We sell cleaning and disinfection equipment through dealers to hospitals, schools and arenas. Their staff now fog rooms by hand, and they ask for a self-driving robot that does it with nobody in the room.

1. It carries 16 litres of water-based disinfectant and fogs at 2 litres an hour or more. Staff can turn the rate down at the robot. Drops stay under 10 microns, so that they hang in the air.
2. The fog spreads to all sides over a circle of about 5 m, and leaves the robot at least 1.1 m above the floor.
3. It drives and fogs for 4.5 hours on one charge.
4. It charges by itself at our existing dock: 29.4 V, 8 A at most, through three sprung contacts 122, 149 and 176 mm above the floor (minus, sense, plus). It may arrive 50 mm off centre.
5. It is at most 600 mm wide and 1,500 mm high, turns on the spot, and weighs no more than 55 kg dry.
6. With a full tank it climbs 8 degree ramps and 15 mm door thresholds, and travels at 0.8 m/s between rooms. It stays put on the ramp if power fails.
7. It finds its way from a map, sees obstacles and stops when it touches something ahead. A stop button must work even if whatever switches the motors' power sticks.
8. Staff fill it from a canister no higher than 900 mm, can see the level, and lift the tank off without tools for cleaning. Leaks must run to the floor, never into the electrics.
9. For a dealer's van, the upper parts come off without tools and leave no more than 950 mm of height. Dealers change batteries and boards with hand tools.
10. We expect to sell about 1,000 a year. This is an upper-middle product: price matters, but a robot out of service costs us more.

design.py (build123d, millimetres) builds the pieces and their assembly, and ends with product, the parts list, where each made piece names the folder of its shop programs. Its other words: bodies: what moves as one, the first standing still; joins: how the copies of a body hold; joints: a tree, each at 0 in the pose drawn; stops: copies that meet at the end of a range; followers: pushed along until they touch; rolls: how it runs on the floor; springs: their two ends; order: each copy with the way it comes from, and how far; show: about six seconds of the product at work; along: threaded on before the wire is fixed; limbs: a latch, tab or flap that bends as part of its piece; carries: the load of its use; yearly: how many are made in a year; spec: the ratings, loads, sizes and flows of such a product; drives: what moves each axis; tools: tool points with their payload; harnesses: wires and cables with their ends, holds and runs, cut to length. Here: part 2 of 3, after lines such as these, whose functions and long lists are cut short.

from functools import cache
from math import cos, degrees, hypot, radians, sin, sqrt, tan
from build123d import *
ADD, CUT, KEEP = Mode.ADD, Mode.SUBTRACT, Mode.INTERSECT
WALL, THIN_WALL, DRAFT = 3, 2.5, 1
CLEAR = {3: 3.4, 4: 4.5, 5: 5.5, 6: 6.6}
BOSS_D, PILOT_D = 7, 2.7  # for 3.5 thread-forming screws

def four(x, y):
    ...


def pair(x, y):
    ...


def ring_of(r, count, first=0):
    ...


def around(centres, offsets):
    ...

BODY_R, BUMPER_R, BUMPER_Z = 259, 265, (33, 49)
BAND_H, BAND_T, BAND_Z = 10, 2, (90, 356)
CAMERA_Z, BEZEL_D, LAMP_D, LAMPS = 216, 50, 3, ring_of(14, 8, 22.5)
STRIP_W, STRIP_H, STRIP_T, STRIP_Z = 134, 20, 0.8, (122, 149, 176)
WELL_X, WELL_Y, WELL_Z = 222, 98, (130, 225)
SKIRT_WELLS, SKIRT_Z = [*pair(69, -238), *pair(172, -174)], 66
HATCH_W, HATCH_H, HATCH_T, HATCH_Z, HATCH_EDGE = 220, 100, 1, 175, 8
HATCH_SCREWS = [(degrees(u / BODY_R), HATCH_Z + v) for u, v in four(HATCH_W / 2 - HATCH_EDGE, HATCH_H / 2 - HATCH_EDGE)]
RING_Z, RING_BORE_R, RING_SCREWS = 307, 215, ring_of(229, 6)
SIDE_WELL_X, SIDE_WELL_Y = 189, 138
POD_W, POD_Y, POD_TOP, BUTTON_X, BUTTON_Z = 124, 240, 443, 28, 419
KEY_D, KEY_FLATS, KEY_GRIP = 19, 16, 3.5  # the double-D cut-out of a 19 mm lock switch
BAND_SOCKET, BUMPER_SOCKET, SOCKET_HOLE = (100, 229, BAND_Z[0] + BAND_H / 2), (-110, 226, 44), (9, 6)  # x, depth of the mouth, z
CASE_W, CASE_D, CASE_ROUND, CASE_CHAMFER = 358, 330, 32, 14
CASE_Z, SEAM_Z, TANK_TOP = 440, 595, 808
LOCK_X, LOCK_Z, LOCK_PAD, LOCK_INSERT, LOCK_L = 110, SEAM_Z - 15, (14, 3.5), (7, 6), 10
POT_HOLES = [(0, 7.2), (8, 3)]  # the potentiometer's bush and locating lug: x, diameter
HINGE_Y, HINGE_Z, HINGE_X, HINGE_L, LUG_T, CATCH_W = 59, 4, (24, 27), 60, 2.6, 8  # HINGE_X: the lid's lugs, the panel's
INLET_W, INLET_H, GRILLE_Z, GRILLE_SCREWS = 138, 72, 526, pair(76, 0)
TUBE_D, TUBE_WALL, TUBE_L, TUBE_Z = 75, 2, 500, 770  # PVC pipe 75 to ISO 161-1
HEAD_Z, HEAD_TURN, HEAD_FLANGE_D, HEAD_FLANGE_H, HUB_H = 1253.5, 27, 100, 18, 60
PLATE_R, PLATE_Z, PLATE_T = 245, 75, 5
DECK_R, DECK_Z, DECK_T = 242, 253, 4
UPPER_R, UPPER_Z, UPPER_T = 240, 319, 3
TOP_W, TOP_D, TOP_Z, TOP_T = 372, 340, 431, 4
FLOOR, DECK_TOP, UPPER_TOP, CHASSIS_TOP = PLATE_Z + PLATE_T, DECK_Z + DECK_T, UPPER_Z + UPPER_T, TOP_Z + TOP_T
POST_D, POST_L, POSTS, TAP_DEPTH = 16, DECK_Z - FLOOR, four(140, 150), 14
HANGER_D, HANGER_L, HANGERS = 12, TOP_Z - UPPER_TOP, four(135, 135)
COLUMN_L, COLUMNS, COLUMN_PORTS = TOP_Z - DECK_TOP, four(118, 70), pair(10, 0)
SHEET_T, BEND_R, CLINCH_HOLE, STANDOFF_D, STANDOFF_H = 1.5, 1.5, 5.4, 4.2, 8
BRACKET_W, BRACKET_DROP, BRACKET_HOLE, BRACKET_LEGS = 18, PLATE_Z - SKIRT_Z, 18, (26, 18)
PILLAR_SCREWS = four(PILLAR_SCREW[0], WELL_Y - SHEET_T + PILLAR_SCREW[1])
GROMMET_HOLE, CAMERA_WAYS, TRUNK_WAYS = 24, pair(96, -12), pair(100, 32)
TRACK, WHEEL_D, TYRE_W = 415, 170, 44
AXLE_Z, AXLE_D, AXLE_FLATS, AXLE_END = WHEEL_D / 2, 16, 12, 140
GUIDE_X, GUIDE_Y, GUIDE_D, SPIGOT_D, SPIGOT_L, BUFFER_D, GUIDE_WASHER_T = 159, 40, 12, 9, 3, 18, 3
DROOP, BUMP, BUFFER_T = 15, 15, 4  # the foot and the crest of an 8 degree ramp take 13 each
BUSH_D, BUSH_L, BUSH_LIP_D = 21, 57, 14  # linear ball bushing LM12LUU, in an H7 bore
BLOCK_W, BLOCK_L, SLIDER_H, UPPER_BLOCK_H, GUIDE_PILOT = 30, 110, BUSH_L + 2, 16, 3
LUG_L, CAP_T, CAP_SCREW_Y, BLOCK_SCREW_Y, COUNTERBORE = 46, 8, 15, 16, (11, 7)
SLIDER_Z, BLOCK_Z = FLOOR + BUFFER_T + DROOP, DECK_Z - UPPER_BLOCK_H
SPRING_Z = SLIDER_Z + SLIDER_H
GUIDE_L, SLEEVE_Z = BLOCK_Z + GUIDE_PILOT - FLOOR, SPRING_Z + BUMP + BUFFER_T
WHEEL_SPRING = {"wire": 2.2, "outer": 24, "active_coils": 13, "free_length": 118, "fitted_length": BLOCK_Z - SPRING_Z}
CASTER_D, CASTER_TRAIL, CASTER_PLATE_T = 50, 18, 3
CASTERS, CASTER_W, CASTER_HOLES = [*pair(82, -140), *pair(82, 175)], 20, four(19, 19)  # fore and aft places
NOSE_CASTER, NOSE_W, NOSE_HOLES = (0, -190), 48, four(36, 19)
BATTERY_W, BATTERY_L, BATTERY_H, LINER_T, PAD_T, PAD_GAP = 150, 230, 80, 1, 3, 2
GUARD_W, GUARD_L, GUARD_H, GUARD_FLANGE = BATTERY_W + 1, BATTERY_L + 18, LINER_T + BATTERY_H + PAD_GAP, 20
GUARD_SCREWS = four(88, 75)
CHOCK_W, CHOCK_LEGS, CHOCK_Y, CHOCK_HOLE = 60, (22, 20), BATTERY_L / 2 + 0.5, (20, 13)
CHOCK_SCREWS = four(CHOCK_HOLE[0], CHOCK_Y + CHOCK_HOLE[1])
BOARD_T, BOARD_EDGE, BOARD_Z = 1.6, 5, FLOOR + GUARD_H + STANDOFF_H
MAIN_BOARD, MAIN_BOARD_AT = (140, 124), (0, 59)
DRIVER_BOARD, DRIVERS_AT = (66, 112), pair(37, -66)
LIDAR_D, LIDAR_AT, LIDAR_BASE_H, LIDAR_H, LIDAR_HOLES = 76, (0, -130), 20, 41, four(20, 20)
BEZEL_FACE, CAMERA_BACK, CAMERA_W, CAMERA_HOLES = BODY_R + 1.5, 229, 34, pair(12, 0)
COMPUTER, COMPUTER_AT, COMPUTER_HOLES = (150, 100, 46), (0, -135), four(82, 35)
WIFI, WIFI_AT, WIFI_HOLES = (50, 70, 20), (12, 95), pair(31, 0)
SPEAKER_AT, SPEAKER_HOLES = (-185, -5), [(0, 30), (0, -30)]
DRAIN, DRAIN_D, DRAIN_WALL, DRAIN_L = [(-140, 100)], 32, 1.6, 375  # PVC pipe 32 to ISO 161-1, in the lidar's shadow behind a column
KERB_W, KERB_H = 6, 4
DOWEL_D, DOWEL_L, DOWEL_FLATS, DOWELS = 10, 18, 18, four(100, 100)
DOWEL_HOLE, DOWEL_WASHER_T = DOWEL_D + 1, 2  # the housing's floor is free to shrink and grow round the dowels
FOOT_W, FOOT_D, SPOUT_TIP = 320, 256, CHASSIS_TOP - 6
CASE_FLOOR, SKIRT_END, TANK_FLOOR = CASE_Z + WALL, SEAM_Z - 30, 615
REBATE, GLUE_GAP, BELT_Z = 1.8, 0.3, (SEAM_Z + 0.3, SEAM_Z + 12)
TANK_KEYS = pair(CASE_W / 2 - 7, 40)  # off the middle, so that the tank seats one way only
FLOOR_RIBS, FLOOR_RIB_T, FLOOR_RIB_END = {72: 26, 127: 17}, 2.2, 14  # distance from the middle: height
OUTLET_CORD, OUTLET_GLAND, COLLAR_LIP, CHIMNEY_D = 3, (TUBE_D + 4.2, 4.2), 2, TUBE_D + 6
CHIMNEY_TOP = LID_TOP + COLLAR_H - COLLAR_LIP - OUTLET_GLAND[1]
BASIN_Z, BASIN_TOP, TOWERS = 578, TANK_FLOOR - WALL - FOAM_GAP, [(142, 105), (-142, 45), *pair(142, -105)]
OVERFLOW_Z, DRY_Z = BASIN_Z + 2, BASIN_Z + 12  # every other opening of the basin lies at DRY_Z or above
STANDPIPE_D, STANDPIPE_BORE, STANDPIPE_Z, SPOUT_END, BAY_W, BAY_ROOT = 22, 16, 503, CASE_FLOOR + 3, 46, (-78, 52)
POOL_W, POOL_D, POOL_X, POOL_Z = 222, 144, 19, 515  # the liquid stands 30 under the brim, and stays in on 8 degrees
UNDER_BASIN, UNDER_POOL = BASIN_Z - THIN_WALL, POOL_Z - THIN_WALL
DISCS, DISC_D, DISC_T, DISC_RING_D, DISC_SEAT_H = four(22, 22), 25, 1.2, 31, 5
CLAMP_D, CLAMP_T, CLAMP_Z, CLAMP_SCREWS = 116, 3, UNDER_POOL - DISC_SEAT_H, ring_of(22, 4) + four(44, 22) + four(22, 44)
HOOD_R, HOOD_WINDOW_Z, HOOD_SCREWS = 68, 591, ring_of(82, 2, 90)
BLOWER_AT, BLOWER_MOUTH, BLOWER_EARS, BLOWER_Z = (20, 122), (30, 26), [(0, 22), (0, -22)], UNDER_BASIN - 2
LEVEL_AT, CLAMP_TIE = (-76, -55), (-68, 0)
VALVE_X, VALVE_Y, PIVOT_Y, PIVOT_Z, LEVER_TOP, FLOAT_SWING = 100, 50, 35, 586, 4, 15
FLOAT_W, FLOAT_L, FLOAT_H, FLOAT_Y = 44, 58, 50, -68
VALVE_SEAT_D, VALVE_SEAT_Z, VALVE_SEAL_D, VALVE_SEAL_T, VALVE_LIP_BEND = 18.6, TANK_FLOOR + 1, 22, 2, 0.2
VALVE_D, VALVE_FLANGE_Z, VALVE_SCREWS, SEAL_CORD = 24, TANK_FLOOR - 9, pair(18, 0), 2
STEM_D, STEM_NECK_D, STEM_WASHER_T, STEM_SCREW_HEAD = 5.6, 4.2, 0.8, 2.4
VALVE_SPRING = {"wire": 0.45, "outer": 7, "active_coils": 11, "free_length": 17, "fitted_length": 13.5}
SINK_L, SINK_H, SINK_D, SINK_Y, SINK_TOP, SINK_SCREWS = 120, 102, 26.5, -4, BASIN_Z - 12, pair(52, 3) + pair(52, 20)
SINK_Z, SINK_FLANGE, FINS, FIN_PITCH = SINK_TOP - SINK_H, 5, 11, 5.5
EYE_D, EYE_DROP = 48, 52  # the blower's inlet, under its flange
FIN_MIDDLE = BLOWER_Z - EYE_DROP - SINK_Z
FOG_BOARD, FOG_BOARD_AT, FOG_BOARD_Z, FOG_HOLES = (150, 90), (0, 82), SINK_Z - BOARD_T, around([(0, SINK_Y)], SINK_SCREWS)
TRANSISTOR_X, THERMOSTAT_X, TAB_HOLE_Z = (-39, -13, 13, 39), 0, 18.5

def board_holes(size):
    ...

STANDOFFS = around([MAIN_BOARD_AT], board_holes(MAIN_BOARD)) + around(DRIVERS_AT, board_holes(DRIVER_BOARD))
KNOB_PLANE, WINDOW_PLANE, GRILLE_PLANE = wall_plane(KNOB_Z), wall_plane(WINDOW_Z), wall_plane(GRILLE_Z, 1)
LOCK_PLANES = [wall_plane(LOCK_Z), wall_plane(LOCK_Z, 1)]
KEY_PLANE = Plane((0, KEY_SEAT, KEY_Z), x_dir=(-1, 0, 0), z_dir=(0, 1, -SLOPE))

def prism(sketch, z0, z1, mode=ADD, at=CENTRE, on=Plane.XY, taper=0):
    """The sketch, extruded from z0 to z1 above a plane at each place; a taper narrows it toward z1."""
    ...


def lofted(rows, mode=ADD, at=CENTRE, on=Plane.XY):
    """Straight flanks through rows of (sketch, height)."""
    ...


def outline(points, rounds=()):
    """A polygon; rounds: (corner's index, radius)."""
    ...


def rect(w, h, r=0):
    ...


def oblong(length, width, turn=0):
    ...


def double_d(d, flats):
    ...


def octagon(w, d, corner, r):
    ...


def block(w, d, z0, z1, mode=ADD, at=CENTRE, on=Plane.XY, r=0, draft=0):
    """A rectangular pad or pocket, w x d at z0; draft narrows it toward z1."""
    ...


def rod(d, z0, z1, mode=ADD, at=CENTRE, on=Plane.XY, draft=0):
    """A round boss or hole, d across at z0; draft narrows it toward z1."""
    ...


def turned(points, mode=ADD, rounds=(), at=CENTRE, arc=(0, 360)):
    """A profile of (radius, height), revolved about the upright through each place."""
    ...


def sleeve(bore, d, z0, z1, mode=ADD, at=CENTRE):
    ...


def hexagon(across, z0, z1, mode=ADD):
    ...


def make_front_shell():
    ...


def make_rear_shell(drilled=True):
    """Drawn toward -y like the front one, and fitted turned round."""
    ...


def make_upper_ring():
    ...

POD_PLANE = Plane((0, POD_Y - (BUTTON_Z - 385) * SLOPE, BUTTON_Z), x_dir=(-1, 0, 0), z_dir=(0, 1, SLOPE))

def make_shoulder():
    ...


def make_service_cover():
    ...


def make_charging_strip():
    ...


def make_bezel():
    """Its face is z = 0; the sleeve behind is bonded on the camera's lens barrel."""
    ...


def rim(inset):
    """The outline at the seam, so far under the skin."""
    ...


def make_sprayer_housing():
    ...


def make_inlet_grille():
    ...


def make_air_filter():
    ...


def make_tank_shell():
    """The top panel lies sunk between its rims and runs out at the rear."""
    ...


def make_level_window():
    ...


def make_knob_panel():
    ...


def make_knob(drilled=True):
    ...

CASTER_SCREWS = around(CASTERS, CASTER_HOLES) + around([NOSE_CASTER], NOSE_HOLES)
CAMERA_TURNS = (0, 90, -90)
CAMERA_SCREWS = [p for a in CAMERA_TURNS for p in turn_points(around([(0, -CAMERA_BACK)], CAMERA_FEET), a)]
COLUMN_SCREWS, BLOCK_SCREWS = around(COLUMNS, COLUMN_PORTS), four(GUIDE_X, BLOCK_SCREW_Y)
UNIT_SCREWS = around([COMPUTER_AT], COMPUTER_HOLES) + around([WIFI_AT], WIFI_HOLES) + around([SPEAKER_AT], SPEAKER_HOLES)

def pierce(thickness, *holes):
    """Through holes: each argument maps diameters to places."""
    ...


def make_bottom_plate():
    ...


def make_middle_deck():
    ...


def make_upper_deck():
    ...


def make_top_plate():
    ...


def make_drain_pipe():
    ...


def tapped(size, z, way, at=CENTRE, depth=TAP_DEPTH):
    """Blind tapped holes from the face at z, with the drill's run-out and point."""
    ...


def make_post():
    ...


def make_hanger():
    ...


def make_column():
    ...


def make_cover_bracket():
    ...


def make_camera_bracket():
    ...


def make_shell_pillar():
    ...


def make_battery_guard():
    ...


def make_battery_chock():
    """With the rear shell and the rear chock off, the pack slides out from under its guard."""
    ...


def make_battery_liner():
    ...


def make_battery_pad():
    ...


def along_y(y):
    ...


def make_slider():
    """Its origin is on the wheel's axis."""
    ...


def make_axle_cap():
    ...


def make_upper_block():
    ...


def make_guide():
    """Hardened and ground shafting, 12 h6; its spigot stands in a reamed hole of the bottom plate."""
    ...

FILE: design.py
def coil(spring):
    with BuildPart() as part:
        sleeve(spring["outer"] - 2 * spring["wire"], spring["outer"], 0, spring["fitted_length"])
    return part.part


def make_wheel_spring():
    return coil(WHEEL_SPRING)


# ---------------------------------------------------------------- Fog maker
DOWEL_FOOT_H, DOWEL_TAP, DOWEL_THREAD, DOWEL_LEAD, DOWEL_FACE_D = CASE_Z - CHASSIS_TOP, 12, 15.5, 1, DOWEL_FLATS - 0.5
DOWEL_TOP = DOWEL_FOOT_H + WALL - 0.1  # the washer clamps the housing's floor, and the pin keeps it from being crushed


def make_dowel():
    """An M10 stud for the nut under the top plate, a hexagon foot, and a tapped pin that stands in the housing's floor"""
    r, c, face, h = DOWEL_D / 2, DOWEL_LEAD, DOWEL_FACE_D / 2, DOWEL_FOOT_H
    with BuildPart() as part:
        turned([(0, -DOWEL_L), (r - c, -DOWEL_L), (r, c - DOWEL_L), (r, 0), (face, 0), (face + h / 2, h / 2), (face, h), (r, h), (r, DOWEL_TOP - c), (r - c, DOWEL_TOP), (0, DOWEL_TOP)])
        hexagon(DOWEL_FLATS, -DOWEL_L, DOWEL_TOP, KEEP)
        tapped(5, DOWEL_TOP, -1, depth=DOWEL_TAP)
    return part.part


def pool_body(grow):
    """The pool's hollow, with the standpipe's bay and the pedestal of the float's pivot; grow: so far into its walls."""
    (x, y), (u, v) = DRAIN[0], BAY_ROOT
    bay = Plane(((x + u) / 2, (y + v) / 2, 0), x_dir=(u - x, v - y, 0))
    with BuildPart() as part:
        for w, d, r, on in ((POOL_W, POOL_D, 10, Plane((POOL_X, 0, 0))), (hypot(u - x, v - y) + BAY_W, BAY_W, 20, bay)):
            with BuildPart(mode=Mode.PRIVATE) as tub:
                block(w + 2 * grow, d + 2 * grow, BASIN_Z, POOL_Z - grow, on=on, r=r + grow, draft=1.5)
                fillet(tub.edges().group_by(Axis.Z)[0], 1.5 + grow)
            add(tub.part)
        block(33 - 2 * grow, 19 - 2 * grow, POOL_Z - WALL, BASIN_Z - 3 - grow, CUT, [(VALVE_X, PIVOT_Y)], r=5 - grow, draft=1.5)
    return part.part


LEVER_W, PIN_D, PIN_L, CORE_T = 14, 3, 24, 25
SINK_HANGERS, LEVEL_Z = around([FOG_BOARD_AT], FOG_HOLES), POOL_Z + 0.8 * SEAL_CORD


def make_basin(drilled=True):
    ears = around([BLOWER_AT], BLOWER_EARS)
    with BuildPart() as part:
        lofted([(rim(8), UNDER_BASIN), (rim(8.4), BASIN_TOP)])
        lofted([(rim(10.8), BASIN_Z), (rim(10.4), BASIN_TOP)], CUT)
        block(4.6, 2.4, UNDER_BASIN, SEAM_Z - 3, at=TANK_KEYS, draft=0.6)
        add(pool_body(THIN_WALL))
        add(pool_body(0), mode=CUT)
        # Seats of the four discs, and closed bosses for their clamp
        rod(DISC_RING_D + 3.6, UNDER_POOL, CLAMP_Z + 0.5, at=DISCS, draft=DRAFT)
        rod(DISC_RING_D + 0.4, UNDER_POOL, CLAMP_Z, CUT, DISCS, draft=-DRAFT)
        rod(DISC_D - 3, UNDER_POOL, POOL_Z, CUT, DISCS)
        for places, face, wall, depth in ((CLAMP_SCREWS, CLAMP_Z, POOL_Z, 11), (ears, BLOWER_Z, BASIN_Z, 11)):
            rod(BOSS_D, face, wall - 1, at=places, draft=-DRAFT)
            rod(BOSS_D, face + depth + 2, wall - 1, at=places, draft=-DRAFT)
            rod(PILOT_D, face, face + depth, CUT, places)
        rod(BOSS_D, BASIN_Z - 11, BASIN_Z - 1, at=HOOD_SCREWS, draft=-DRAFT)
        rod(PILOT_D, BASIN_Z, BASIN_Z - 9, CUT, HOOD_SCREWS)
        # Air riser
        block(BLOWER_MOUTH[0] + 5, BLOWER_MOUTH[1] + 5, BASIN_Z, BASIN_Z + 14, at=[BLOWER_AT], r=4.5, draft=DRAFT)
        block(*BLOWER_MOUTH, UNDER_BASIN, BASIN_Z + 14, CUT, [BLOWER_AT], r=2, draft=-DRAFT)
        # Lugs of the float's pivot
        block(LUG_T, 10, BASIN_Z - 3, PIVOT_Z + 5, at=around([(VALVE_X, PIVOT_Y)], pair(LEVER_W / 2 + 1.7, 0)), draft=0.6)
        if drilled:
            rod(PIN_D - 0.1, VALVE_X - 15, VALVE_X + 15, CUT, [(PIVOT_Y, PIVOT_Z)], Plane.YZ)
        # The level switch's flange stops on the rim of its seal's gland
        rod(8.2, UNDER_POOL, POOL_Z, CUT, [LEVEL_AT])
        sleeve(13, 17, POOL_Z, LEVEL_Z, at=[LEVEL_AT])
        # Socket of the standpipe, and its spout over the housing's drain
        r, bore = STANDPIPE_D / 2, STANDPIPE_BORE / 2
        turned([(0, UNDER_POOL), (r + 2.2, UNDER_POOL), (r + 2, STANDPIPE_Z - 2), (bore + 2.3, STANDPIPE_Z - 3), (bore + 1.4, SPOUT_END), (0, SPOUT_END)], at=DRAIN)
        turned([(0, POOL_Z), (r + 0.5, POOL_Z), (r - 0.1, POOL_Z - 1.5), (r - 0.2, STANDPIPE_Z), (bore, STANDPIPE_Z), (bore - 0.6, SPOUT_END), (0, SPOUT_END)], CUT, at=DRAIN)
        # Screw bosses rise above the overflow; the slots point to the middle, and leave the moulding free to shrink
        for end in (DRY_Z, SINK_TOP):
            rod(BOSS_D, end, BASIN_Z - 1, at=SINK_HANGERS, draft=-DRAFT)
        for end in (DRY_Z, SINK_TOP):
            rod(CLEAR[3], UNDER_BASIN, end, CUT, SINK_HANGERS, draft=-0.6)
        for x, y in TOWERS:
            radial = Plane((x, y, 0), x_dir=(x, y, 0))
            block(10, 8, DRY_Z, BASIN_Z - 1, on=radial, r=3.9, draft=-DRAFT)
            block(6.2, 4.2, DRY_Z, UNDER_BASIN, CUT, on=radial, r=2, draft=0.6)
    return part.part


def make_standpipe():
    """The pool's overflow; pulled out, it lets the pool run dry."""
    with BuildPart() as part:
        sleeve(STANDPIPE_BORE, STANDPIPE_D, 0, OVERFLOW_Z - STANDPIPE_Z)
    return part.part


def make_sealing_ring():
    r, h, lip = DISC_RING_D / 2, DISC_SEAT_H / 2 + 0.35, DISC_D / 2 - 2
    with BuildPart() as part:
        turned([(lip, -h), (r, -h), (r, h), (lip, h), (lip, DISC_T / 2), (DISC_D / 2, DISC_T / 2), (DISC_D / 2, -DISC_T / 2), (lip, -DISC_T / 2)],
               rounds=[(0, 1), (1, 2.1), (2, 2.1), (3, 1)])
    return part.part


def make_disc_clamp():
    with BuildPart() as part:
        rod(CLAMP_D, 0, CLAMP_T)
        block(32, 24, 0, CLAMP_T, at=[(CLAMP_TIE[0] + 4, CLAMP_TIE[1])], r=4)  # ear for the leads' tie
        pierce(CLAMP_T, {DISC_D - 4: DISCS, 4: CLAMP_SCREWS})
    return part.part


HOOD_INSIDE = [(HOOD_R - 2.3, POOL_Z + 10), (HOOD_R - 3.1, 594), (TUBE_D / 2 - 2, 607), (TUBE_D / 2 - 2.4, 626)]


def hood_windows(mode):
    """Air comes in from the rear, above the liquid."""
    for turn in (-35, 35):
        prism(outline([(-19, POOL_Z), (19, POOL_Z), (15, HOOD_WINDOW_Z), (-15, HOOD_WINDOW_Z)]), -50, -80, mode, on=Plane.XZ.rotated((0, 0, turn)))


def make_fog_hood():
    with BuildPart() as part:
        turned([(0, POOL_Z + 10), (HOOD_R - 0.6, POOL_Z + 10), (HOOD_R, BASIN_Z), (HOOD_R - 0.4, 595.5), (TUBE_D / 2 + 0.4, 608.5), (TUBE_D / 2, 626), (0, 626)])
        prism(oblong(2 * HOOD_SCREWS[0][1] + 14, 14, 90), BASIN_Z, BASIN_Z + 2)
        turned([(0, POOL_Z + 10), *HOOD_INSIDE, (0, 626)], CUT)
        rod(4, BASIN_Z, BASIN_Z + 2, CUT, HOOD_SCREWS)
        hood_windows(CUT)
    return part.part


def make_blower_gasket():
    with BuildPart() as part:
        block(BLOWER_MOUTH[0] + 10, BLOWER_MOUTH[1] + 10, 0, PAD_T, r=4)
        block(*BLOWER_MOUTH, 0, PAD_T, CUT, r=2)
    return part.part


def make_float(drilled=True):
    """Its origin is on the pivot; the short arm lifts the poppet as the cup sinks."""
    cup, reach = [(0, FLOAT_Y)], VALVE_Y - PIVOT_Y + 7
    with BuildPart() as part:
        block(FLOAT_W, FLOAT_L, LEVER_TOP, LEVER_TOP - FLOAT_H, at=cup, r=6, draft=0.6)
        block(LEVER_W, reach - FLOAT_Y, LEVER_TOP - 3, LEVER_TOP, at=[(0, (reach + FLOAT_Y) / 2)], r=2)
        block(2.6, 8, LEVER_TOP - 3, -4, at=pair(LEVER_W / 2 - 1.3, 0), draft=DRAFT)
        block(FLOAT_W - 5.6, FLOAT_L - 5.6, LEVER_TOP - THIN_WALL, LEVER_TOP - FLOAT_H, CUT, cup, r=3.3, draft=-0.6)
        if drilled:
            rod(PIN_D + 0.2, -LEVER_W, LEVER_W, CUT, on=Plane.YZ)
    return part.part


def make_float_core():
    with BuildPart() as part:
        block(FLOAT_W - 3.6, FLOAT_L - 3.6, 0, CORE_T, r=4)
    return part.part


VALVE = [(VALVE_X, VALVE_Y)]
SPRING_SEAT, POPPET_Z = PIVOT_Z + LEVER_TOP + STEM_SCREW_HEAD + STEM_WASHER_T, VALVE_SEAT_Z + VALVE_SEAL_T - VALVE_LIP_BEND


def make_tank_floor(drilled=True):
    """Floor, locating skirt and chimney in one. Its belt lies in the shell's rebate, under a groove that is filled with adhesive."""
    r, under, belt = TUBE_D / 2, TANK_FLOOR - WALL, REBATE + GLUE_GAP
    with BuildPart() as part:
        lofted([(rim(4.1), SKIRT_END), (rim(3.6), BELT_Z[0])])
        lofted([(rim(belt), BELT_Z[0]), (rim(belt + 0.2), BELT_Z[1])])
        lofted([(rim(4.1), BELT_Z[1]), (rim(4.4), TANK_FLOOR)])
        lofted([(rim(5.7), SKIRT_END), (rim(6.2), under)], CUT)
        prism(outline([(-5, SKIRT_END), (5, SKIRT_END), (3, SEAM_Z - 1), (-3, SEAM_Z - 1)]), -CASE_W, CASE_W, CUT, [(TANK_KEYS[0][1], 0)], Plane.YZ)
        for off, height in FLOOR_RIBS.items():
            block(FLOOR_RIB_T, CASE_D - 2 * FLOOR_RIB_END, under, under - height, at=pair(off, 0), draft=0.6)
            block(CASE_W - 2 * FLOOR_RIB_END, FLOOR_RIB_T, under, under - height, at=along_y(off), draft=0.6)
        turned([(0, under), (r + 6.5, under), (r + 3.5, TUBE_Z), (CHIMNEY_D / 2, CHIMNEY_TOP - 0.5), (CHIMNEY_D / 2 - 0.5, CHIMNEY_TOP), (0, CHIMNEY_TOP)])
        turned([(0, under), (r + 3.5, under), (r + 0.7, TUBE_Z - THIN_WALL), (r - 2.5, TUBE_Z - THIN_WALL), (r - 2.5, TUBE_Z), (r + 0.4, TUBE_Z),
                (r + 0.95, CHIMNEY_TOP), (0, CHIMNEY_TOP)], CUT)
        # Socket of the valve, which comes out from below
        rod(VALVE_D + 6.5, VALVE_FLANGE_Z, under, at=VALVE, draft=-DRAFT)
        rod(6.4, VALVE_FLANGE_Z, under, at=around(VALVE, VALVE_SCREWS), draft=-DRAFT)
        rod(VALVE_D + 0.6, VALVE_FLANGE_Z, TANK_FLOOR, CUT, VALVE, draft=0.6)
        rod(VALVE_D + 1.6 * SEAL_CORD, VALVE_FLANGE_Z, VALVE_FLANGE_Z + 1.4 * SEAL_CORD, CUT, VALVE)
        rod(2.3, VALVE_FLANGE_Z, TANK_FLOOR - 1.8, CUT, around(VALVE, VALVE_SCREWS))
        for plane in LOCK_PLANES if drilled else []:  # the tank's screws reach into the skirt
            rod(CLEAR[5] + 1, -2, -7, CUT, [(LOCK_X, 0)], plane)
    return part.part


def make_valve_body():
    r, seat, low, roof = VALVE_D / 2, VALVE_SEAT_D / 2, VALVE_FLANGE_Z - WALL, TANK_FLOOR - THIN_WALL
    with BuildPart() as part:
        block(2 * VALVE_SCREWS[0][0] + 9, VALVE_D + 7, low, VALVE_FLANGE_Z, r=14, draft=DRAFT)
        turned([(0, VALVE_FLANGE_Z), (r, VALVE_FLANGE_Z), (r - 0.08, TANK_FLOOR - 1.2), (r - 0.6, TANK_FLOOR), (0, TANK_FLOOR)])
        turned([(seat - 0.8, TANK_FLOOR), (seat + 0.8, TANK_FLOOR), (seat + 0.25, VALVE_SEAT_Z), (seat - 0.25, VALVE_SEAT_Z)])
        rod(VALVE_D - 2 * THIN_WALL, roof, low, CUT, draft=-DRAFT)
        rod(9.6, roof, SPRING_SEAT + VALVE_SPRING["fitted_length"], draft=DRAFT)
        rod(STEM_D + 0.25, TANK_FLOOR, low, CUT, draft=-0.6)
        rod(3, roof, TANK_FLOOR, CUT, ring_of(6.7, 8))
        rod(3.2, low, VALVE_FLANGE_Z, CUT, VALVE_SCREWS)
    return part.part


def make_poppet():
    """Its origin is under the head, which leaves the seal's lip free to bed on the seat; the seal sits in the stem's neck."""
    stem, r, neck = POPPET_Z - SPRING_SEAT, STEM_D / 2, STEM_NECK_D / 2
    with BuildPart() as part:
        turned([(0, 3), (8, 2.4), (8, 0.1), (neck, 0), (neck, -VALVE_SEAL_T), (r, -VALVE_SEAL_T), (r - 0.25, -stem), (0, -stem)])
        rod(2.3, -stem, 10 - stem, CUT, draft=0.6)
    return part.part


def make_valve_seal():
    with BuildPart() as part:
        sleeve(STEM_NECK_D - 0.2, VALVE_SEAL_D, 0, VALVE_SEAL_T)
    return part.part


def make_valve_spring():
    return coil(VALVE_SPRING)


def sink_section():
    """The heat sink's profile in the YZ plane: a 6 mm back for the transistors, fins before the blower's eye, a flange at each end."""
    middles = [FIN_MIDDLE + FIN_PITCH * (k - FINS // 2) for k in range(FINS)]
    fins = [p for z in middles for p in [(6, z - 0.9), (SINK_D, z - 0.7), (SINK_D, z + 0.7), (6, z + 0.9)]]
    flange = [(0, 0), (SINK_D - 1, 0), (SINK_D - 1, SINK_FLANGE), (6, SINK_FLANGE)]
    return [*flange, *fins, *((y, SINK_H - z) for y, z in flange[::-1])]


def make_heat_sink():
    with BuildPart() as part:
        prism(outline(sink_section()), -SINK_L / 2, SINK_L / 2, on=Plane.YZ)
        tapped(3, 0, 1, SINK_SCREWS, 8)
        tapped(3, SINK_H, -1, SINK_SCREWS, 8)
        rod(3, 0, -6, CUT, [(x, TAB_HOLE_Z) for x in (*TRANSISTOR_X, THERMOSTAT_X)], Plane.XZ)
    return part.part


def make_sink_baffle():
    """Shuts the fins' tips against the blower, so that all its air is drawn along the fins from both ends."""
    with BuildPart() as part:
        block(SINK_L, FINS * FIN_PITCH + 4, 0, PAD_T, r=2)
        block(EYE_D - 8, (FINS - 1) * FIN_PITCH - 2, 0, PAD_T, CUT, r=6)
    return part.part


def bare_board(size, holes=None):
    with BuildPart() as part:
        block(*size, 0, BOARD_T, r=3)
        pierce(BOARD_T, {3.2: holes or board_holes(size)})
    return part.part


def make_main_board():
    return bare_board(MAIN_BOARD)


def make_driver_board():
    return bare_board(DRIVER_BOARD)


def make_fog_board():
    return bare_board(FOG_BOARD, FOG_HOLES)


def make_hub_stator():
    """Axle, wound stator, brake and encoder of the hub motor; +z is outboard"""
    end, collar = AXLE_END - TRACK / 2, GUIDE_X + BLOCK_W / 2 - TRACK / 2
    with BuildPart() as part:
        turned([(0, end), (AXLE_D / 2 - 0.5, end), (AXLE_D / 2, end + 0.5), (AXLE_D / 2, collar), (10, collar), (10, -20), (7.5, -20), (7.5, -11), (10, -11), (10, -9),
                (24, -9), (24, -7), (12, -7), (12, -2), (38, -2), (38, -11), (58, -11), (58, 11), (38, 11), (38, 2), (10, 2), (10, 10), (7.5, 10), (7.5, 19), (0, 19)])
        sleeve(44, 72, 2, 11.5)  # the brake's magnet, springs and armature
        block(AXLE_D, 4, end, collar, CUT, along_y(AXLE_FLATS / 2 + 2))
        with BuildSketch() as slots:
            with PolarLocations(52, 27):
                Rectangle(14, 3)
        prism(slots.sketch, -11, 11, CUT)
    return part.part


def make_hub_rotor():
    with BuildPart() as part:
        turned([(10.5, -22), (22, -22), (26, -19), (60, -19), (62, -21), (68, -21), (68, 21), (62, 21), (60, 19), (26, 19), (22, 22), (0, 22), (0, 20), (13, 20), (13, 19), (16, 19),
                (16, 10), (20, 10), (20, 15), (62, 15), (62, 12), (58.6, 12), (58.6, -12), (62, -12), (62, -15), (20, -15), (20, -11), (16, -11), (16, -20), (13, -20), (13, -20.5), (10.5, -20.5)])
        sleeve(44, 72, 11.8, 15)  # the brake's friction ring
    return part.part


def make_tyre():
    with BuildPart() as part:
        turned([(68, -TYRE_W / 2), (WHEEL_D / 2, -TYRE_W / 2), (WHEEL_D / 2, TYRE_W / 2), (68, TYRE_W / 2)], rounds=[(1, 6), (2, 6)])
    return part.part


def make_ring(bore, d, height):
    with BuildPart() as part:
        sleeve(bore, d, 0, height)
    return part.part


def make_caster_plate(holes):
    with BuildPart() as part:
        block(2 * holes[0][0] + 13, 2 * holes[0][1] + 13, 0, -CASTER_PLATE_T, r=5)
        rod(36, -CASTER_PLATE_T, -8)
        rod(10, -8, -15)
        rod(15, -15, -17)
        rod(CLEAR[5], 0, -CASTER_PLATE_T, CUT, holes)
    return part.part


def make_caster_fork(width):
    axle, inner = (CASTER_TRAIL, CASTER_D / 2 - PLATE_Z), width / 2 + 1.5
    with BuildPart() as part:
        prism(outline([(-17, -12), (20, -12), (CASTER_TRAIL + 9, axle[1] - 8), (CASTER_TRAIL - 6, axle[1] - 8), (-17, -22)], [(2, 6), (3, 6)]), -inner - 2.5, inner + 2.5, on=Plane.YZ)
        block(2 * inner, 80, -14.9, -PLATE_Z, CUT)
        rod(36, -8.1, -12)
        rod(10.1, -8, -16, CUT)
        rod(6, -inner, inner, at=[axle], on=Plane.YZ)
    return part.part


def make_caster_wheel(width):
    r, h = CASTER_D / 2, width / 2
    side = [(3.05, h + 1.2), (7, h + 1.2), (8, h - 3), (r - 8, h - 3), (r - 7, h), (r, h)]
    with BuildPart() as part:
        turned(side + [(u, -v) for u, v in side[::-1]], rounds=[(5, 4), (6, 4)])
    return part.part


def make_battery():
    with BuildPart() as part:
        block(BATTERY_W, BATTERY_L, 0, BATTERY_H)
        fillet(part.edges(), 4)
    return part.part


def make_lidar_base():
    with BuildPart() as part:
        rod(LIDAR_D, 0, LIDAR_BASE_H)
        rod(20, LIDAR_BASE_H, LIDAR_BASE_H + 8)
        rod(3, 0, 6, CUT, LIDAR_HOLES)
    return part.part


def make_lidar_head():
    low = LIDAR_BASE_H + 0.5
    with BuildPart() as part:
        turned([(10.05, low), (LIDAR_D / 2 - 1, low), (LIDAR_D / 2 - 3, LIDAR_H), (0, LIDAR_H), (0, low + 7.6), (10.05, low + 7.6)], rounds=[(2, 3)])
        rod(10, 30, LIDAR_D, CUT, pair(12, low + 9), Plane.XZ)
    return part.part


def make_camera():
    """Its back is z = 0."""
    with BuildPart() as part:
        block(CAMERA_W, CAMERA_W, 0, BEZEL_FACE - CAMERA_BACK - 10, r=3)
        front = BEZEL_FACE - CAMERA_BACK - 3
        turned([(0, 5), (7, 5), (7, front - 0.5), (6.5, front), (4.5, front), (3.5, front - 1), (0, front - 0.4)])
        turned([(0, 5), (LAMP_D / 2, 5), (LAMP_D / 2, front + 1.8), (0, front + 1.8)], rounds=[(2, 1.2)], at=LAMPS)
        rod(3, 0, 6, CUT, CAMERA_HOLES)
    return part.part


# The computer's sockets on its rear face: x, z, width, height
PORTS = {"left camera": (55, 14, 13, 6), "front camera": (-34, 14, 13, 6), "wifi": (WIFI_AT[0], 10, 13, 6), "lidar": (34, 14, 13, 6), "right camera": (-55, 14, 13, 6),
         "link": (12, 30, 8, 8), "speaker": (-62, 32, 6, 5)}


def make_computer():
    w, d, h = COMPUTER
    with BuildPart() as part:
        block(w, d, 0, h, r=3)
        block(w + 26, d - 14, 0, 2, r=3)
        block(4, d, h - 7, h, CUT, [(x, 0) for x in range(-64, 65, 8)])
        for x, z, across, high in PORTS.values():
            block(across, high, -d / 2, 12 - d / 2, CUT, [(x, z)], Plane.XZ)
        pierce(2, {CLEAR[3]: COMPUTER_HOLES})
    return part.part


def make_wifi_unit():
    w, d, h = WIFI
    with BuildPart() as part:
        block(w, d, 0, h, r=4)
        block(w + 22, 16, 0, 2, r=3)
        rod(8, h, h + 55, at=[(-16, 20), (-16, -20)], draft=DRAFT)
        pierce(2, {CLEAR[3]: WIFI_HOLES})
    return part.part


def make_speaker():
    with BuildPart() as part:
        prism(oblong(70, 12, 90), 0, 2)
        turned([(0, 0), (25, 0), (25, 3), (14, 12), (16, 12), (16, 22), (0, 22)])
        turned([(0, 0), (22, 0), (8, 8), (0, 6)], CUT)
        pierce(2, {CLEAR[3]: SPEAKER_HOLES})
    return part.part


SWITCH_THREAD, SWITCH_DEPTH, KEY_DEPTH = 14, 36, 28


def switch_body(d, depth):
    rod(d, 0, -SWITCH_THREAD)
    rod(d - 3, -SWITCH_THREAD, -depth)


def make_stop_switch():
    with BuildPart() as part:
        switch_body(22, SWITCH_DEPTH)
        rod(29, 0, 6)
        rod(14.1, 6, -8, CUT)
    return part.part


def make_stop_button():
    with BuildPart() as part:
        turned([(0, -4), (7, -4), (7, 10), (16, 10), (16, 17), (9, 20), (0, 20.5)], rounds=[(4, 3)])
    return part.part


def make_power_switch():
    with BuildPart() as part:
        switch_body(22, SWITCH_DEPTH)
        turned([(0, 0), (13, 0), (13, 1), (11, 2.5), (0, 2.5)])
        rod(16.1, 2.5, -6, CUT)
    return part.part


def make_power_button():
    with BuildPart() as part:
        turned([(0, -4), (8, -4), (8, 3), (0, 3)], rounds=[(2, 0.5)])
    return part.part


def make_key_switch():
    with BuildPart() as part:
        prism(double_d(KEY_D, KEY_FLATS), 0, -SWITCH_THREAD)
        rod(KEY_FLATS - 0.5, -SWITCH_THREAD, -KEY_DEPTH)
        rod(26, 0, 5, draft=15)
        rod(12.1, 5, -10, CUT)
    return part.part

def make_key():
    """The key in its barrel."""
    with BuildPart() as part:
        rod(12, -10, 6)
        prism(rect(16, 24, 6), -2.5, 2.5, on=Plane((0, 0, 13.5), (0, 0, 1), (1, 0, 0)))
    return part.part


def make_nut(d, across, height):
    with BuildPart() as part:
        hexagon(across, 0, height)
        rod(d, 0, height, CUT)
    return part.part


def make_lock_nut(d, across, height, top):
    with BuildPart() as part:
        add(make_nut(d, across, height))
        turned([(d / 2, height), (across / 2 - 0.5, height), (across / 2 - 1.6, top), (d / 2, top)])
    return part.part


def make_light_band():
    with BuildPart() as part:
        turned([(BODY_R - BAND_T, 0), (BODY_R, 0), (BODY_R, BAND_H), (BODY_R - BAND_T, BAND_H)], arc=(90.5, 449.5))
    return part.part


def strip_socket(at, r):
    """A JST PH socket on the back of a strip of inner radius r that lies toward -y"""
    x, mouth, z = at
    with BuildPart() as part:
        block(7.9, 5.6, mouth, BUMPER_R, at=[(x, z)], on=Plane.XZ)
        rod(2 * r + 1, 0, RING_Z, KEEP)
        block(6, 4.6, mouth, mouth + 4.6, CUT, [(x, z)], Plane.XZ)
    return part.part


def make_half_band():
    """One on each shell, so that either shell comes off alone."""
    low, top = BAND_Z[0], BAND_Z[0] + BAND_H
    with BuildPart() as part:
        turned([(BODY_R - BAND_T, low), (BODY_R, low), (BODY_R, top), (BODY_R - BAND_T, top)], arc=(180.1, 359.9))
        add(strip_socket(BAND_SOCKET, BODY_R - BAND_T))
    return part.part


def make_bumper():
    low, top = BUMPER_Z
    with BuildPart() as part:
        turned([(BODY_R, low), (BUMPER_R, low), (BUMPER_R, top), (BODY_R, top)], rounds=[(1, 4), (2, 4)], arc=(180, 360))
        add(strip_socket(BUMPER_SOCKET, BODY_R))
    return part.part


def make_tank_gasket():
    """Shuts the air chamber between tank and basin"""
    with BuildPart() as part:
        prism(rim(6.4), 0, -PAD_T)
        prism(rim(12.4), 0, -PAD_T, CUT)
    return part.part


def knurl(d, root, teeth):
    return outline([p for both in zip(ring_of(d / 2, teeth), ring_of(root / 2, teeth, 180 / teeth)) for p in both])


def make_grommet(sheet):
    r = GROMMET_HOLE / 2
    with BuildPart() as part:
        turned([(r - 2, -2), (r + 2, -2), (r + 2, 0), (r, 0), (r, sheet), (r + 2, sheet), (r + 2, sheet + 2), (r - 2, sheet + 2)], rounds=[(0, 1), (7, 1)])
    return part.part


def make_tie_mount():
    """The cable runs along y."""
    with BuildPart() as part:
        block(19, 19, 0, 1.5, r=2)
        block(7, 10, 1.5, 5)
        block(7, 5, 1.5, 3.5, CUT)
    return part.part


def make_kerb(w, d, corner):
    """The two kerbs make a gutter of the top plate"""
    with BuildPart() as part:
        prism(octagon(w, d, corner, 12), 0, KERB_H)
        prism(octagon(w - 2 * KERB_W, d - 2 * KERB_W, corner - 0.6 * KERB_W, 12 - KERB_W), 0, KERB_H, CUT)
    return part.part


def make_potentiometer():
    """Its origin is on the housing's outer face."""
    with BuildPart() as part:
        rod(20, -WALL, -WALL - 10)
        rod(7, -WALL, 3)
        rod(2.6, -WALL, -1.3, at=[(POT_HOLES[1][0], 0)])
        rod(6.05, -8, 3, CUT)
    return part.part


def make_potentiometer_shaft():
    with BuildPart() as part:
        rod(6, -8, 6)
        prism(knurl(6, 5.4, 18), 6, 18)
        block(8, 1, 8, 18, CUT)
    return part.part


def make_piezo_disc():
    with BuildPart() as part:
        rod(DISC_D, -DISC_T / 2, DISC_T / 2)
    return part.part


def make_blower():
    """Its origin is the middle of the outlet's flange."""
    (w, d), eye = BLOWER_MOUTH, [(21, -EYE_DROP)]
    with BuildPart() as part:
        block(w + 12, d + 30, 0, -3, r=8)
        block(w + 4, d + 4, -3, eye[0][1])
        rod(76, -d / 2 - 2, d / 2 + 2, at=eye, on=Plane.XZ)
        block(w, d, 0, eye[0][1], CUT)
        rod(72, -d / 2, d / 2, CUT, eye, Plane.XZ)
        rod(EYE_D, 0, -d, CUT, eye, Plane.XZ)
        rod(28, -6, d / 2, at=eye, on=Plane.XZ)
        with BuildSketch() as blades:
            with PolarLocations(27, 18):
                Rectangle(8, 1, rotation=30)
        prism(blades.sketch, -10, d / 2, at=eye, on=Plane.XZ)
        rod(4, 0, -3, CUT, BLOWER_EARS)
    return part.part


def make_level_switch():
    """Its origin is under the flange."""
    with BuildPart() as part:
        turned([(0, -12), (4, -12), (4, 0), (8, 0), (8, 3), (3.5, 3), (3.5, 12), (9.5, 12), (9.5, 28), (3.5, 28), (3.5, 30), (5.5, 30), (5.5, 32), (0, 32)])
    return part.part


def make_transistor(legs=(-2.54, 0, 2.54)):
    """Insulated TO-220 case; its back is y = 0."""
    with BuildPart() as part:
        block(10, 2.7, 5.5, TAB_HOLE_Z + 3.2, at=[(0, -1.35)])
        block(10, 4.5, 5.5, 14.5, at=[(0, -2.25)])
        block(1.3, 0.6, 0, 5.5, at=[(x, -3) for x in legs])
        rod(3.2, 0, 3, CUT, [(0, TAB_HOLE_Z)], Plane.XZ)
    return part.part


def make_o_ring(bore, cord):
    with BuildPart() as part:
        Torus((bore + cord) / 2, cord / 2)
    return part.part


def make_pivot_pin(length=PIN_L):
    with BuildPart() as part:
        rod(PIN_D, 0, length)
        chamfer(part.edges().filter_by(GeomType.CIRCLE), 0.3)
        prism(knurl(PIN_D + 0.25, PIN_D - 0.2, 12), length - 4.5, length - 0.5)
    return part.part


def make_insert():
    with BuildPart() as part:
        sleeve(3, 4, -4, 0)
    return part.part


def make_tank_screw():
    """Its origin is under the head; five turns back, its tip is clear of the tank's skirt."""
    with BuildPart() as part:
        turned([(0, -LOCK_L), (2.1, -LOCK_L), (2.5, 0.4 - LOCK_L), (2.5, 0), (5, 0), (5, 3), (10, 3), (10, 10), (0, 10)], rounds=[(7, 1)])
    return part.part


def make_clinch_nut():
    with BuildPart() as part:
        sleeve(4, 7.9, 0, 2)
        sleeve(4, CLINCH_HOLE, -0.9, 0)
    return part.part


def make_screw(name):
    kind, size = name.split()
    d, length = (float(v) for v in size.lstrip("M").split("x"))
    r, tip = d / 2, 0.8 * d if kind == "TAPPING" else min(0.12 * d, 0.6)
    shank = [(0, -length), (0.1 * d if kind == "TAPPING" else r - tip, -length), (r, tip - length), (r, 0)]
    cap = 0.75 * d + 0.5
    head = {"ISO4762": [(cap, 0), (cap, 0.9 * d), (cap - 0.08 * d, d)],
            "ISO7380": [(0.95 * d, 0), (0.95 * d, 0.08 * d), (0.86 * d, 0.22 * d), (0.39 * d, 0.55 * d)],
            "TAPPING": [(0.95 * d, 0), (0.95 * d, 0.48 * d), (0.63 * d, 0.83 * d)]}[kind]
    if (kind, d) == ("ISO7380", 6):
        head = [(0.92 * u, v) for u, v in head]
    top = head[-1][1]
    with BuildPart() as part:
        turned([*shank, *head, (0, top)])
        hexagon((0.8 if kind == "ISO4762" else 0.6) * d, top, 0.45 * top, CUT)
    return part.part


# ---------------------------------------------------------------- Where the copies stand
HERE, FLIP, HALF_TURN = Location(), Rot(180, 0, 0), Rot(0, 0, 180)
TO_FRONT, TO_REAR, TO_LEFT = Rot(90, 0, 0), Rot(-90, 0, 0), Plane.YZ.location
SIDES = (HERE, HALF_TURN)


def upright(points, z, on=HERE):
    return [on * Pos(x, y, z) for x, y in points]


def hanging(points, z, on=HERE):
    return [at * FLIP for at in upright(points, z, on)]


HUBS = [side * Pos(TRACK / 2, 0, AXLE_Z) * TO_LEFT for side in SIDES]
SLIDERS = [side * Pos(GUIDE_X, 0, AXLE_Z) for side in SIDES]
SIDE_GUIDES = around(pair(GUIDE_X, 0), along_y(GUIDE_Y))
CAP_Z = -AXLE_FLATS / 2 - CAP_T
BRACKETS = upright(SKIRT_WELLS, PLATE_Z) + [Pos(x, y, TOP_Z) * Rot(0, 0, 90 if x > 0 else -90) for x, y in four(SIDE_WELL_X, SIDE_WELL_Y)]
PILLARS = [Pos(x, y, FLOOR + POST_L / 2) * turn for (x, y), turn in zip(four(WELL_X, WELL_Y - SHEET_T), (HERE, Rot(0, 180, 0), HALF_TURN, FLIP))]
WELLS = [Pos(x, y, z) * (TO_REAR if y > 0 else TO_FRONT) for x, y in four(WELL_X, WELL_Y) for z in WELL_Z]
WELLS += [at * Pos(0, 0, -BRACKET_DROP) * TO_FRONT for at in BRACKETS]
CAMERA_BRACKETS = [Rot(0, 0, a) * Pos(0, -CAMERA_BACK, DECK_Z) for a in CAMERA_TURNS]
CAMERAS = [Rot(0, 0, a) * Pos(0, -CAMERA_BACK, CAMERA_Z) * TO_FRONT for a in CAMERA_TURNS]
HATCH_SEATS = [Rot(0, 0, 180 + a) * Pos(0, -BODY_R, z) * TO_FRONT for a, z in HATCH_SCREWS]
STOP, POWER = upright(pair(-BUTTON_X, 0), 0, POD_PLANE.location)
KEY = KEY_PLANE.location
KNOB, GRILLE, HEAD = KNOB_PLANE.location, GRILLE_PLANE.location, Pos(0, 0, HEAD_Z) * Rot(0, 0, HEAD_TURN)
LOCKS = [plane.location * Pos(LOCK_X, 0, LOCK_PAD[1]) for plane in LOCK_PLANES]
FOG = Pos(*FOG_BOARD_AT, FOG_BOARD_Z)
SINK = FOG * Pos(0, SINK_Y, BOARD_T)
DISC_Z = UNDER_POOL - DISC_SEAT_H / 2
TIE_MOUNTS = hanging([*pair(11, -130), *pair(11, -50)], DECK_Z) + hanging([(62, 110)], TOP_Z) + hanging([(-92, 150)], DECK_Z)
TIE_MOUNTS += upright([(-130, -35)], UPPER_TOP) + upright([(0, -62)], DECK_TOP) + hanging([(92, -130)], DECK_Z)
TIE_MOUNTS += [Pos(s * (GUARD_W / 2 + SHEET_T), -100, FLOOR + 55) * Rot(0, 90 * s, 0) for s in (1, -1)]
TIE_MOUNTS += hanging([CLAMP_TIE], CLAMP_Z - CLAMP_T) + upright([(-75, 110)], UPPER_TOP)

if __name__ == "__main__":
    shape = cache(lambda make, *sizes: make(*sizes))
    screw = cache(make_screw)
    assembly = Compound(children=[
        Pos(0, 0, PLATE_Z) * make_bottom_plate(),  # Bottom plate-1
        Pos(0, 0, DECK_Z) * make_middle_deck(),  # Middle deck-1
        Pos(0, 0, UPPER_Z) * make_upper_deck(),  # Upper deck-1
        Pos(0, 0, TOP_Z) * make_top_plate(),  # Top plate-1
        *[at * shape(make_post) for at in upright(POSTS, FLOOR)],  # Post
        *[at * screw("ISO7380 M6x16") for at in hanging(POSTS, PLATE_Z) + upright(POSTS, DECK_TOP)],  # Post screw
        *[at * shape(make_column) for at in upright(COLUMNS, DECK_TOP)],  # Column
        *[at * screw("ISO7380 M5x12") for at in hanging(COLUMN_SCREWS, DECK_Z) + upright(COLUMN_SCREWS, CHASSIS_TOP)],  # Column screw
        *[at * shape(make_hanger) for at in upright(HANGERS, UPPER_TOP)],  # Hanger
        *[at * screw("ISO7380 M5x12") for at in hanging(HANGERS, UPPER_Z) + upright(HANGERS, CHASSIS_TOP)],  # Hanger screw
        *[at * shape(make_shell_pillar) for at in PILLARS],  # Shell pillar
        *[at * shape(make_clinch_nut) for at in upright(PILLAR_SCREWS, FLOOR + SHEET_T) + hanging(PILLAR_SCREWS, DECK_Z - SHEET_T)],  # Pillar nut
        *[at * screw("ISO7380 M4x10") for at in hanging(PILLAR_SCREWS, PLATE_Z) + upright(PILLAR_SCREWS, DECK_TOP)],  # Pillar screw
        *[at * shape(make_cover_bracket) for at in BRACKETS],  # Cover bracket
        *[at * Pos(0, BRACKET_HOLE, -SHEET_T) * FLIP * screw("ISO7380 M4x6") for at in BRACKETS],  # Bracket screw
        *[at * Pos(0, 0, -SHEET_T) * FLIP * shape(make_clinch_nut) for at in WELLS],  # Cover nut
        *[at * Pos(0, 0, WALL) * screw("ISO7380 M4x8") for at in WELLS],  # Cover screw

        *[at * shape(make_hub_stator) for at in HUBS],  # Hub stator
        *[at * shape(make_hub_rotor) for at in HUBS],  # Hub rotor
        *[at * Pos(0, 0, z) * shape(make_ring, 15.06, 32, 9) for at in HUBS for z in (-20, 10)],  # Hub bearing
        *[at * shape(make_tyre) for at in HUBS],  # Tyre
        *[at * shape(make_slider) for at in SLIDERS],  # Slider
        *[at * Pos(0, 0, CAP_Z) * shape(make_axle_cap) for at in SLIDERS],  # Axle cap
        *[at * screw("ISO4762 M5x16") for on in SLIDERS for at in hanging(along_y(CAP_SCREW_Y), CAP_Z, on)],  # Cap screw
        *[at * shape(make_ring, GUIDE_D + 0.03, BUSH_D - 0.02, BUSH_L) for at in upright(SIDE_GUIDES, SLIDER_Z)],  # Bush
        *[at * shape(make_guide) for at in upright(SIDE_GUIDES, FLOOR)],  # Guide
        *[at * shape(make_ring, GUIDE_D - 0.2, BUFFER_D, BUFFER_T) for z in (FLOOR, SPRING_Z + BUMP) for at in upright(SIDE_GUIDES, z)],  # Buffer
        *[at * shape(make_ring, GUIDE_D + 0.4, BUFFER_D, BLOCK_Z - SLEEVE_Z) for at in upright(SIDE_GUIDES, SLEEVE_Z)],  # Stop sleeve
        *[at * shape(make_ring, 6.4, 17, GUIDE_WASHER_T) for at in hanging(SIDE_GUIDES, PLATE_Z)],  # Guide washer
        *[at * shape(make_wheel_spring) for at in upright(SIDE_GUIDES, SPRING_Z)],  # Wheel spring
        *[at * shape(make_upper_block) for at in upright(pair(GUIDE_X, 0), BLOCK_Z)],  # Upper block
        *[at * screw("ISO4762 M6x16") for at in hanging(SIDE_GUIDES, PLATE_Z - GUIDE_WASHER_T) + upright(SIDE_GUIDES, DECK_Z - COUNTERBORE[1])],  # Guide screw
        *[at * screw("ISO7380 M6x16") for at in upright(BLOCK_SCREWS, DECK_TOP)],  # Block screw
        *[at * shape(make_caster_plate, tuple(CASTER_HOLES)) for at in upright(CASTERS, PLATE_Z)],  # Caster plate
        *[at * shape(make_caster_fork, CASTER_W) for at in upright(CASTERS, PLATE_Z)],  # Caster fork
        *[at * Pos(0, CASTER_TRAIL) * TO_LEFT * shape(make_caster_wheel, CASTER_W) for at in upright(CASTERS, CASTER_D / 2)],  # Caster wheel
        Pos(*NOSE_CASTER, PLATE_Z) * make_caster_plate(NOSE_HOLES),  # Nose caster plate-1
        Pos(*NOSE_CASTER, PLATE_Z) * make_caster_fork(NOSE_W),  # Nose caster fork-1
        Pos(*NOSE_CASTER, CASTER_D / 2) * Pos(0, CASTER_TRAIL) * TO_LEFT * make_caster_wheel(NOSE_W),  # Nose caster wheel-1
        *[at * screw("ISO7380 M5x8") for at in hanging(CASTER_SCREWS, PLATE_Z - CASTER_PLATE_T)],  # Caster screw

        Pos(0, 0, FLOOR) * make_battery_liner(),  # Battery liner-1
        Pos(0, 0, FLOOR + LINER_T) * make_battery(),  # Battery-1
        Pos(0, 0, FLOOR + GUARD_H - PAD_GAP) * make_battery_pad(),  # Battery pad-1
        *[side * Pos(0, -CHOCK_Y, FLOOR) * FLIP * shape(make_battery_chock) for side in SIDES],  # Battery chock
        Pos(0, 0, FLOOR) * make_battery_guard(),  # Battery guard-1
        *[at * screw("ISO7380 M4x6") for at in upright(GUARD_SCREWS + CHOCK_SCREWS, FLOOR + SHEET_T)],  # Guard screw
        *[at * shape(make_ring, 3, STANDOFF_D, STANDOFF_H) for at in upright(STANDOFFS, FLOOR + GUARD_H)],  # Standoff
        Pos(*MAIN_BOARD_AT, BOARD_Z) * make_main_board(),  # Main board-1
        *[at * shape(make_driver_board) for at in upright(DRIVERS_AT, BOARD_Z)],  # Driver board
        *[at * screw("ISO7380 M3x6") for at in upright(STANDOFFS, BOARD_Z + BOARD_T)],  # Board screw
        Pos(*LIDAR_AT, DECK_TOP) * make_lidar_base(),  # Lidar base-1
        Pos(*LIDAR_AT, DECK_TOP) * make_lidar_head(),  # Lidar head-1
        *[at * screw("ISO7380 M3x8") for at in hanging(around([LIDAR_AT], LIDAR_HOLES), DECK_Z)],  # Lidar screw
        *[at * shape(make_camera_bracket) for at in CAMERA_BRACKETS],  # Camera bracket
        *[at * screw("ISO7380 M4x6") for at in hanging(CAMERA_SCREWS, DECK_Z - SHEET_T)],  # Camera bracket screw
        *[at * shape(make_camera) for at in CAMERAS],  # Camera
        *[at * screw("ISO7380 M3x6") for on in CAMERAS for at in hanging(CAMERA_HOLES, -SHEET_T, on)],  # Camera screw
        *[at * Pos(0, 0, BEZEL_FACE - CAMERA_BACK) * shape(make_bezel) for at in CAMERAS],  # Bezel
        Pos(*COMPUTER_AT, UPPER_TOP) * make_computer(),  # Computer-1
        Pos(*WIFI_AT, UPPER_TOP) * make_wifi_unit(),  # Wifi unit-1
        Pos(*SPEAKER_AT, UPPER_TOP) * make_speaker(),  # Speaker-1
        *[at * screw("ISO7380 M3x5") for at in upright(UNIT_SCREWS, UPPER_TOP + 2)],  # Unit screw
        *[at * shape(make_grommet, DECK_T) for at in upright(CAMERA_WAYS + TRUNK_WAYS, DECK_Z)],  # Grommet
        *[at * shape(make_grommet, UPPER_T) for at in upright(CAMERA_WAYS + TRUNK_WAYS, UPPER_Z)],  # Upper grommet
        *[at * shape(make_tie_mount) for at in TIE_MOUNTS],  # Tie mount
        Pos(*DRAIN[0], CHASSIS_TOP - DRAIN_L) * make_drain_pipe(),  # Drain pipe-1
        Pos(0, 0, CHASSIS_TOP) * make_kerb(TOP_W - 2, TOP_D - 2, 28),  # Outer kerb-1
        Pos(0, 0, CHASSIS_TOP) * make_kerb(2 * COLUMNS[0][0] + KERB_W, FOOT_D - 16, 14),  # Inner kerb-1

        HERE * make_front_shell(),  # Front shell-1
        HALF_TURN * make_rear_shell(),  # Rear shell-1
        *[Pos(0, 0, z) * shape(make_charging_strip) for z in STRIP_Z],  # Charging strip
        HALF_TURN * Pos(0, 0, HATCH_Z) * make_service_cover(),  # Service cover-1
        *[at * Pos(0, 0, -0.05) * shape(make_insert) for at in HATCH_SEATS + upright(GRILLE_SCREWS, 0, GRILLE)],  # Insert
        *[at * Pos(0, 0, HATCH_T) * screw("ISO7380 M3x6") for at in HATCH_SEATS],  # Service screw
        *[side * shape(make_half_band) for side in SIDES],  # Half band
        Pos(0, 0, BAND_Z[1]) * make_light_band(),  # Light band-1
        HERE * make_bumper(),  # Bumper-1
        HERE * make_upper_ring(),  # Upper ring-1
        *[at * screw("TAPPING 3.5x13") for at in upright(RING_SCREWS, UPPER_TOP)],  # Ring screw
        KEY * make_key_switch(),  # Key switch-1
        KEY * make_key(),  # Key-1
        KEY * Pos(0, 0, -KEY_GRIP) * FLIP * make_nut(KEY_D, 22, 3),  # Key nut-1
        HERE * make_shoulder(),  # Shoulder-1
        STOP * make_stop_switch(),  # Stop switch-1
        STOP * make_stop_button(),  # Stop button-1
        POWER * make_power_switch(),  # Power switch-1
        POWER * make_power_button(),  # Power button-1
        *[at * Pos(0, 0, -WALL) * FLIP * shape(make_nut, 22, 26, 4) for at in (STOP, POWER)],  # Switch nut

        HERE * make_sprayer_housing(),  # Sprayer housing-1
        *[at * shape(make_dowel) for at in upright(DOWELS, CHASSIS_TOP)],  # Dowel
        *[at * shape(make_lock_nut, DOWEL_D, 16, 8.4, 11.4) for at in hanging(DOWELS, TOP_Z)],  # Dowel nut
        *[at * shape(make_ring, 5.5, 18, DOWEL_WASHER_T) for at in upright(DOWELS, CASE_FLOOR)],  # Dowel washer
        *[at * screw("ISO7380 M5x12") for at in upright(DOWELS, CASE_FLOOR + DOWEL_WASHER_T)],  # Dowel screw
        KNOB * Pos(0, 0, -1) * make_knob_panel(),  # Knob panel-1
        KNOB * make_potentiometer(),  # Potentiometer-1
        KNOB * make_potentiometer_shaft(),  # Potentiometer shaft-1
        KNOB * Pos(0, 0, -1) * make_nut(7, 10, 2),  # Potentiometer nut-1
        KNOB * Pos(0, 0, 1.5) * make_knob(),  # Knob-1
        GRILLE * make_inlet_grille(),  # Inlet grille-1
        GRILLE * Pos(0, 0, -6) * make_air_filter(),  # Air filter-1
        *[at * screw("ISO7380 M3x6") for at in upright(GRILLE_SCREWS, 2, GRILLE)],  # Grille screw
        *[at * Pos(0, 0, -0.05 - LOCK_INSERT[1]) * shape(make_ring, 5, *LOCK_INSERT) for at in LOCKS],  # Tank insert
        *[at * shape(make_tank_screw) for at in LOCKS],  # Tank screw
        FOG * make_fog_board(),  # Fog board-1
        *[at * screw("ISO7380 M3x8") for at in hanging(SINK_SCREWS, -BOARD_T, SINK)],  # Fog board screw
        SINK * make_heat_sink(),  # Heat sink-1
        *[at * screw("ISO4762 M3x30") for at in upright(SINK_HANGERS, DRY_Z)],  # Sink screw
        SINK * Pos(0, SINK_D, FIN_MIDDLE) * TO_REAR * make_sink_baffle(),  # Sink baffle-1
        *[SINK * Pos(x, 0) * shape(make_transistor) for x in TRANSISTOR_X],  # Transistor
        *[SINK * Pos(x, -2.7, TAB_HOLE_Z) * TO_FRONT * screw("ISO7380 M3x8") for x in (*TRANSISTOR_X, THERMOSTAT_X)],  # Transistor screw
        SINK * Pos(THERMOSTAT_X, 0) * make_transistor((-2.54, 2.54)),  # Thermostat-1
        HERE * make_basin(),  # Basin-1
        *[at * screw("TAPPING 3.5x22") for at in upright(TOWERS, DRY_Z)],  # Basin screw
        Pos(*DRAIN[0], STANDPIPE_Z) * make_standpipe(),  # Standpipe-1
        *[at * shape(make_piezo_disc) for at in upright(DISCS, DISC_Z)],  # Piezo disc
        *[at * shape(make_sealing_ring) for at in upright(DISCS, DISC_Z)],  # Sealing ring
        Pos(0, 0, CLAMP_Z - CLAMP_T) * make_disc_clamp(),  # Disc clamp-1
        *[at * screw("TAPPING 3.5x13") for at in hanging(CLAMP_SCREWS, CLAMP_Z - CLAMP_T)],  # Clamp screw
        Pos(*BLOWER_AT, BLOWER_Z) * HALF_TURN * make_blower(),  # Blower-1
        Pos(*BLOWER_AT, BLOWER_Z) * make_blower_gasket(),  # Blower gasket-1
        *[at * screw("TAPPING 3.5x13") for at in hanging(around([BLOWER_AT], BLOWER_EARS), BLOWER_Z - 3)],  # Blower screw
        HERE * make_fog_hood(),  # Fog hood-1
        *[at * screw("TAPPING 3.5x9.5") for at in upright(HOOD_SCREWS, BASIN_Z + 2)],  # Hood screw
        Pos(*LEVEL_AT, LEVEL_Z) * make_level_switch(),  # Level switch-1
        Pos(*LEVEL_AT, (POOL_Z + LEVEL_Z) / 2) * make_o_ring(8, SEAL_CORD),  # Level seal-1
        Pos(*LEVEL_AT, UNDER_POOL) * FLIP * make_nut(8, 13, 4),  # Level nut-1
        Pos(VALVE_X, PIVOT_Y, PIVOT_Z) * make_float(),  # Float-1
        Pos(VALVE_X, PIVOT_Y + FLOAT_Y, PIVOT_Z + LEVER_TOP - FLOAT_H) * make_float_core(),  # Float core-1
        Pos(VALVE_X - PIN_L / 2, PIVOT_Y, PIVOT_Z) * TO_LEFT * make_pivot_pin(),  # Pivot pin-1

        HERE * make_tank_shell(),  # Tank shell-1
        HERE * make_tank_floor(),  # Tank floor-1
        WINDOW_PLANE.location * make_level_window(),  # Level window-1
        Pos(VALVE_X, VALVE_Y) * make_valve_body(),  # Valve body-1
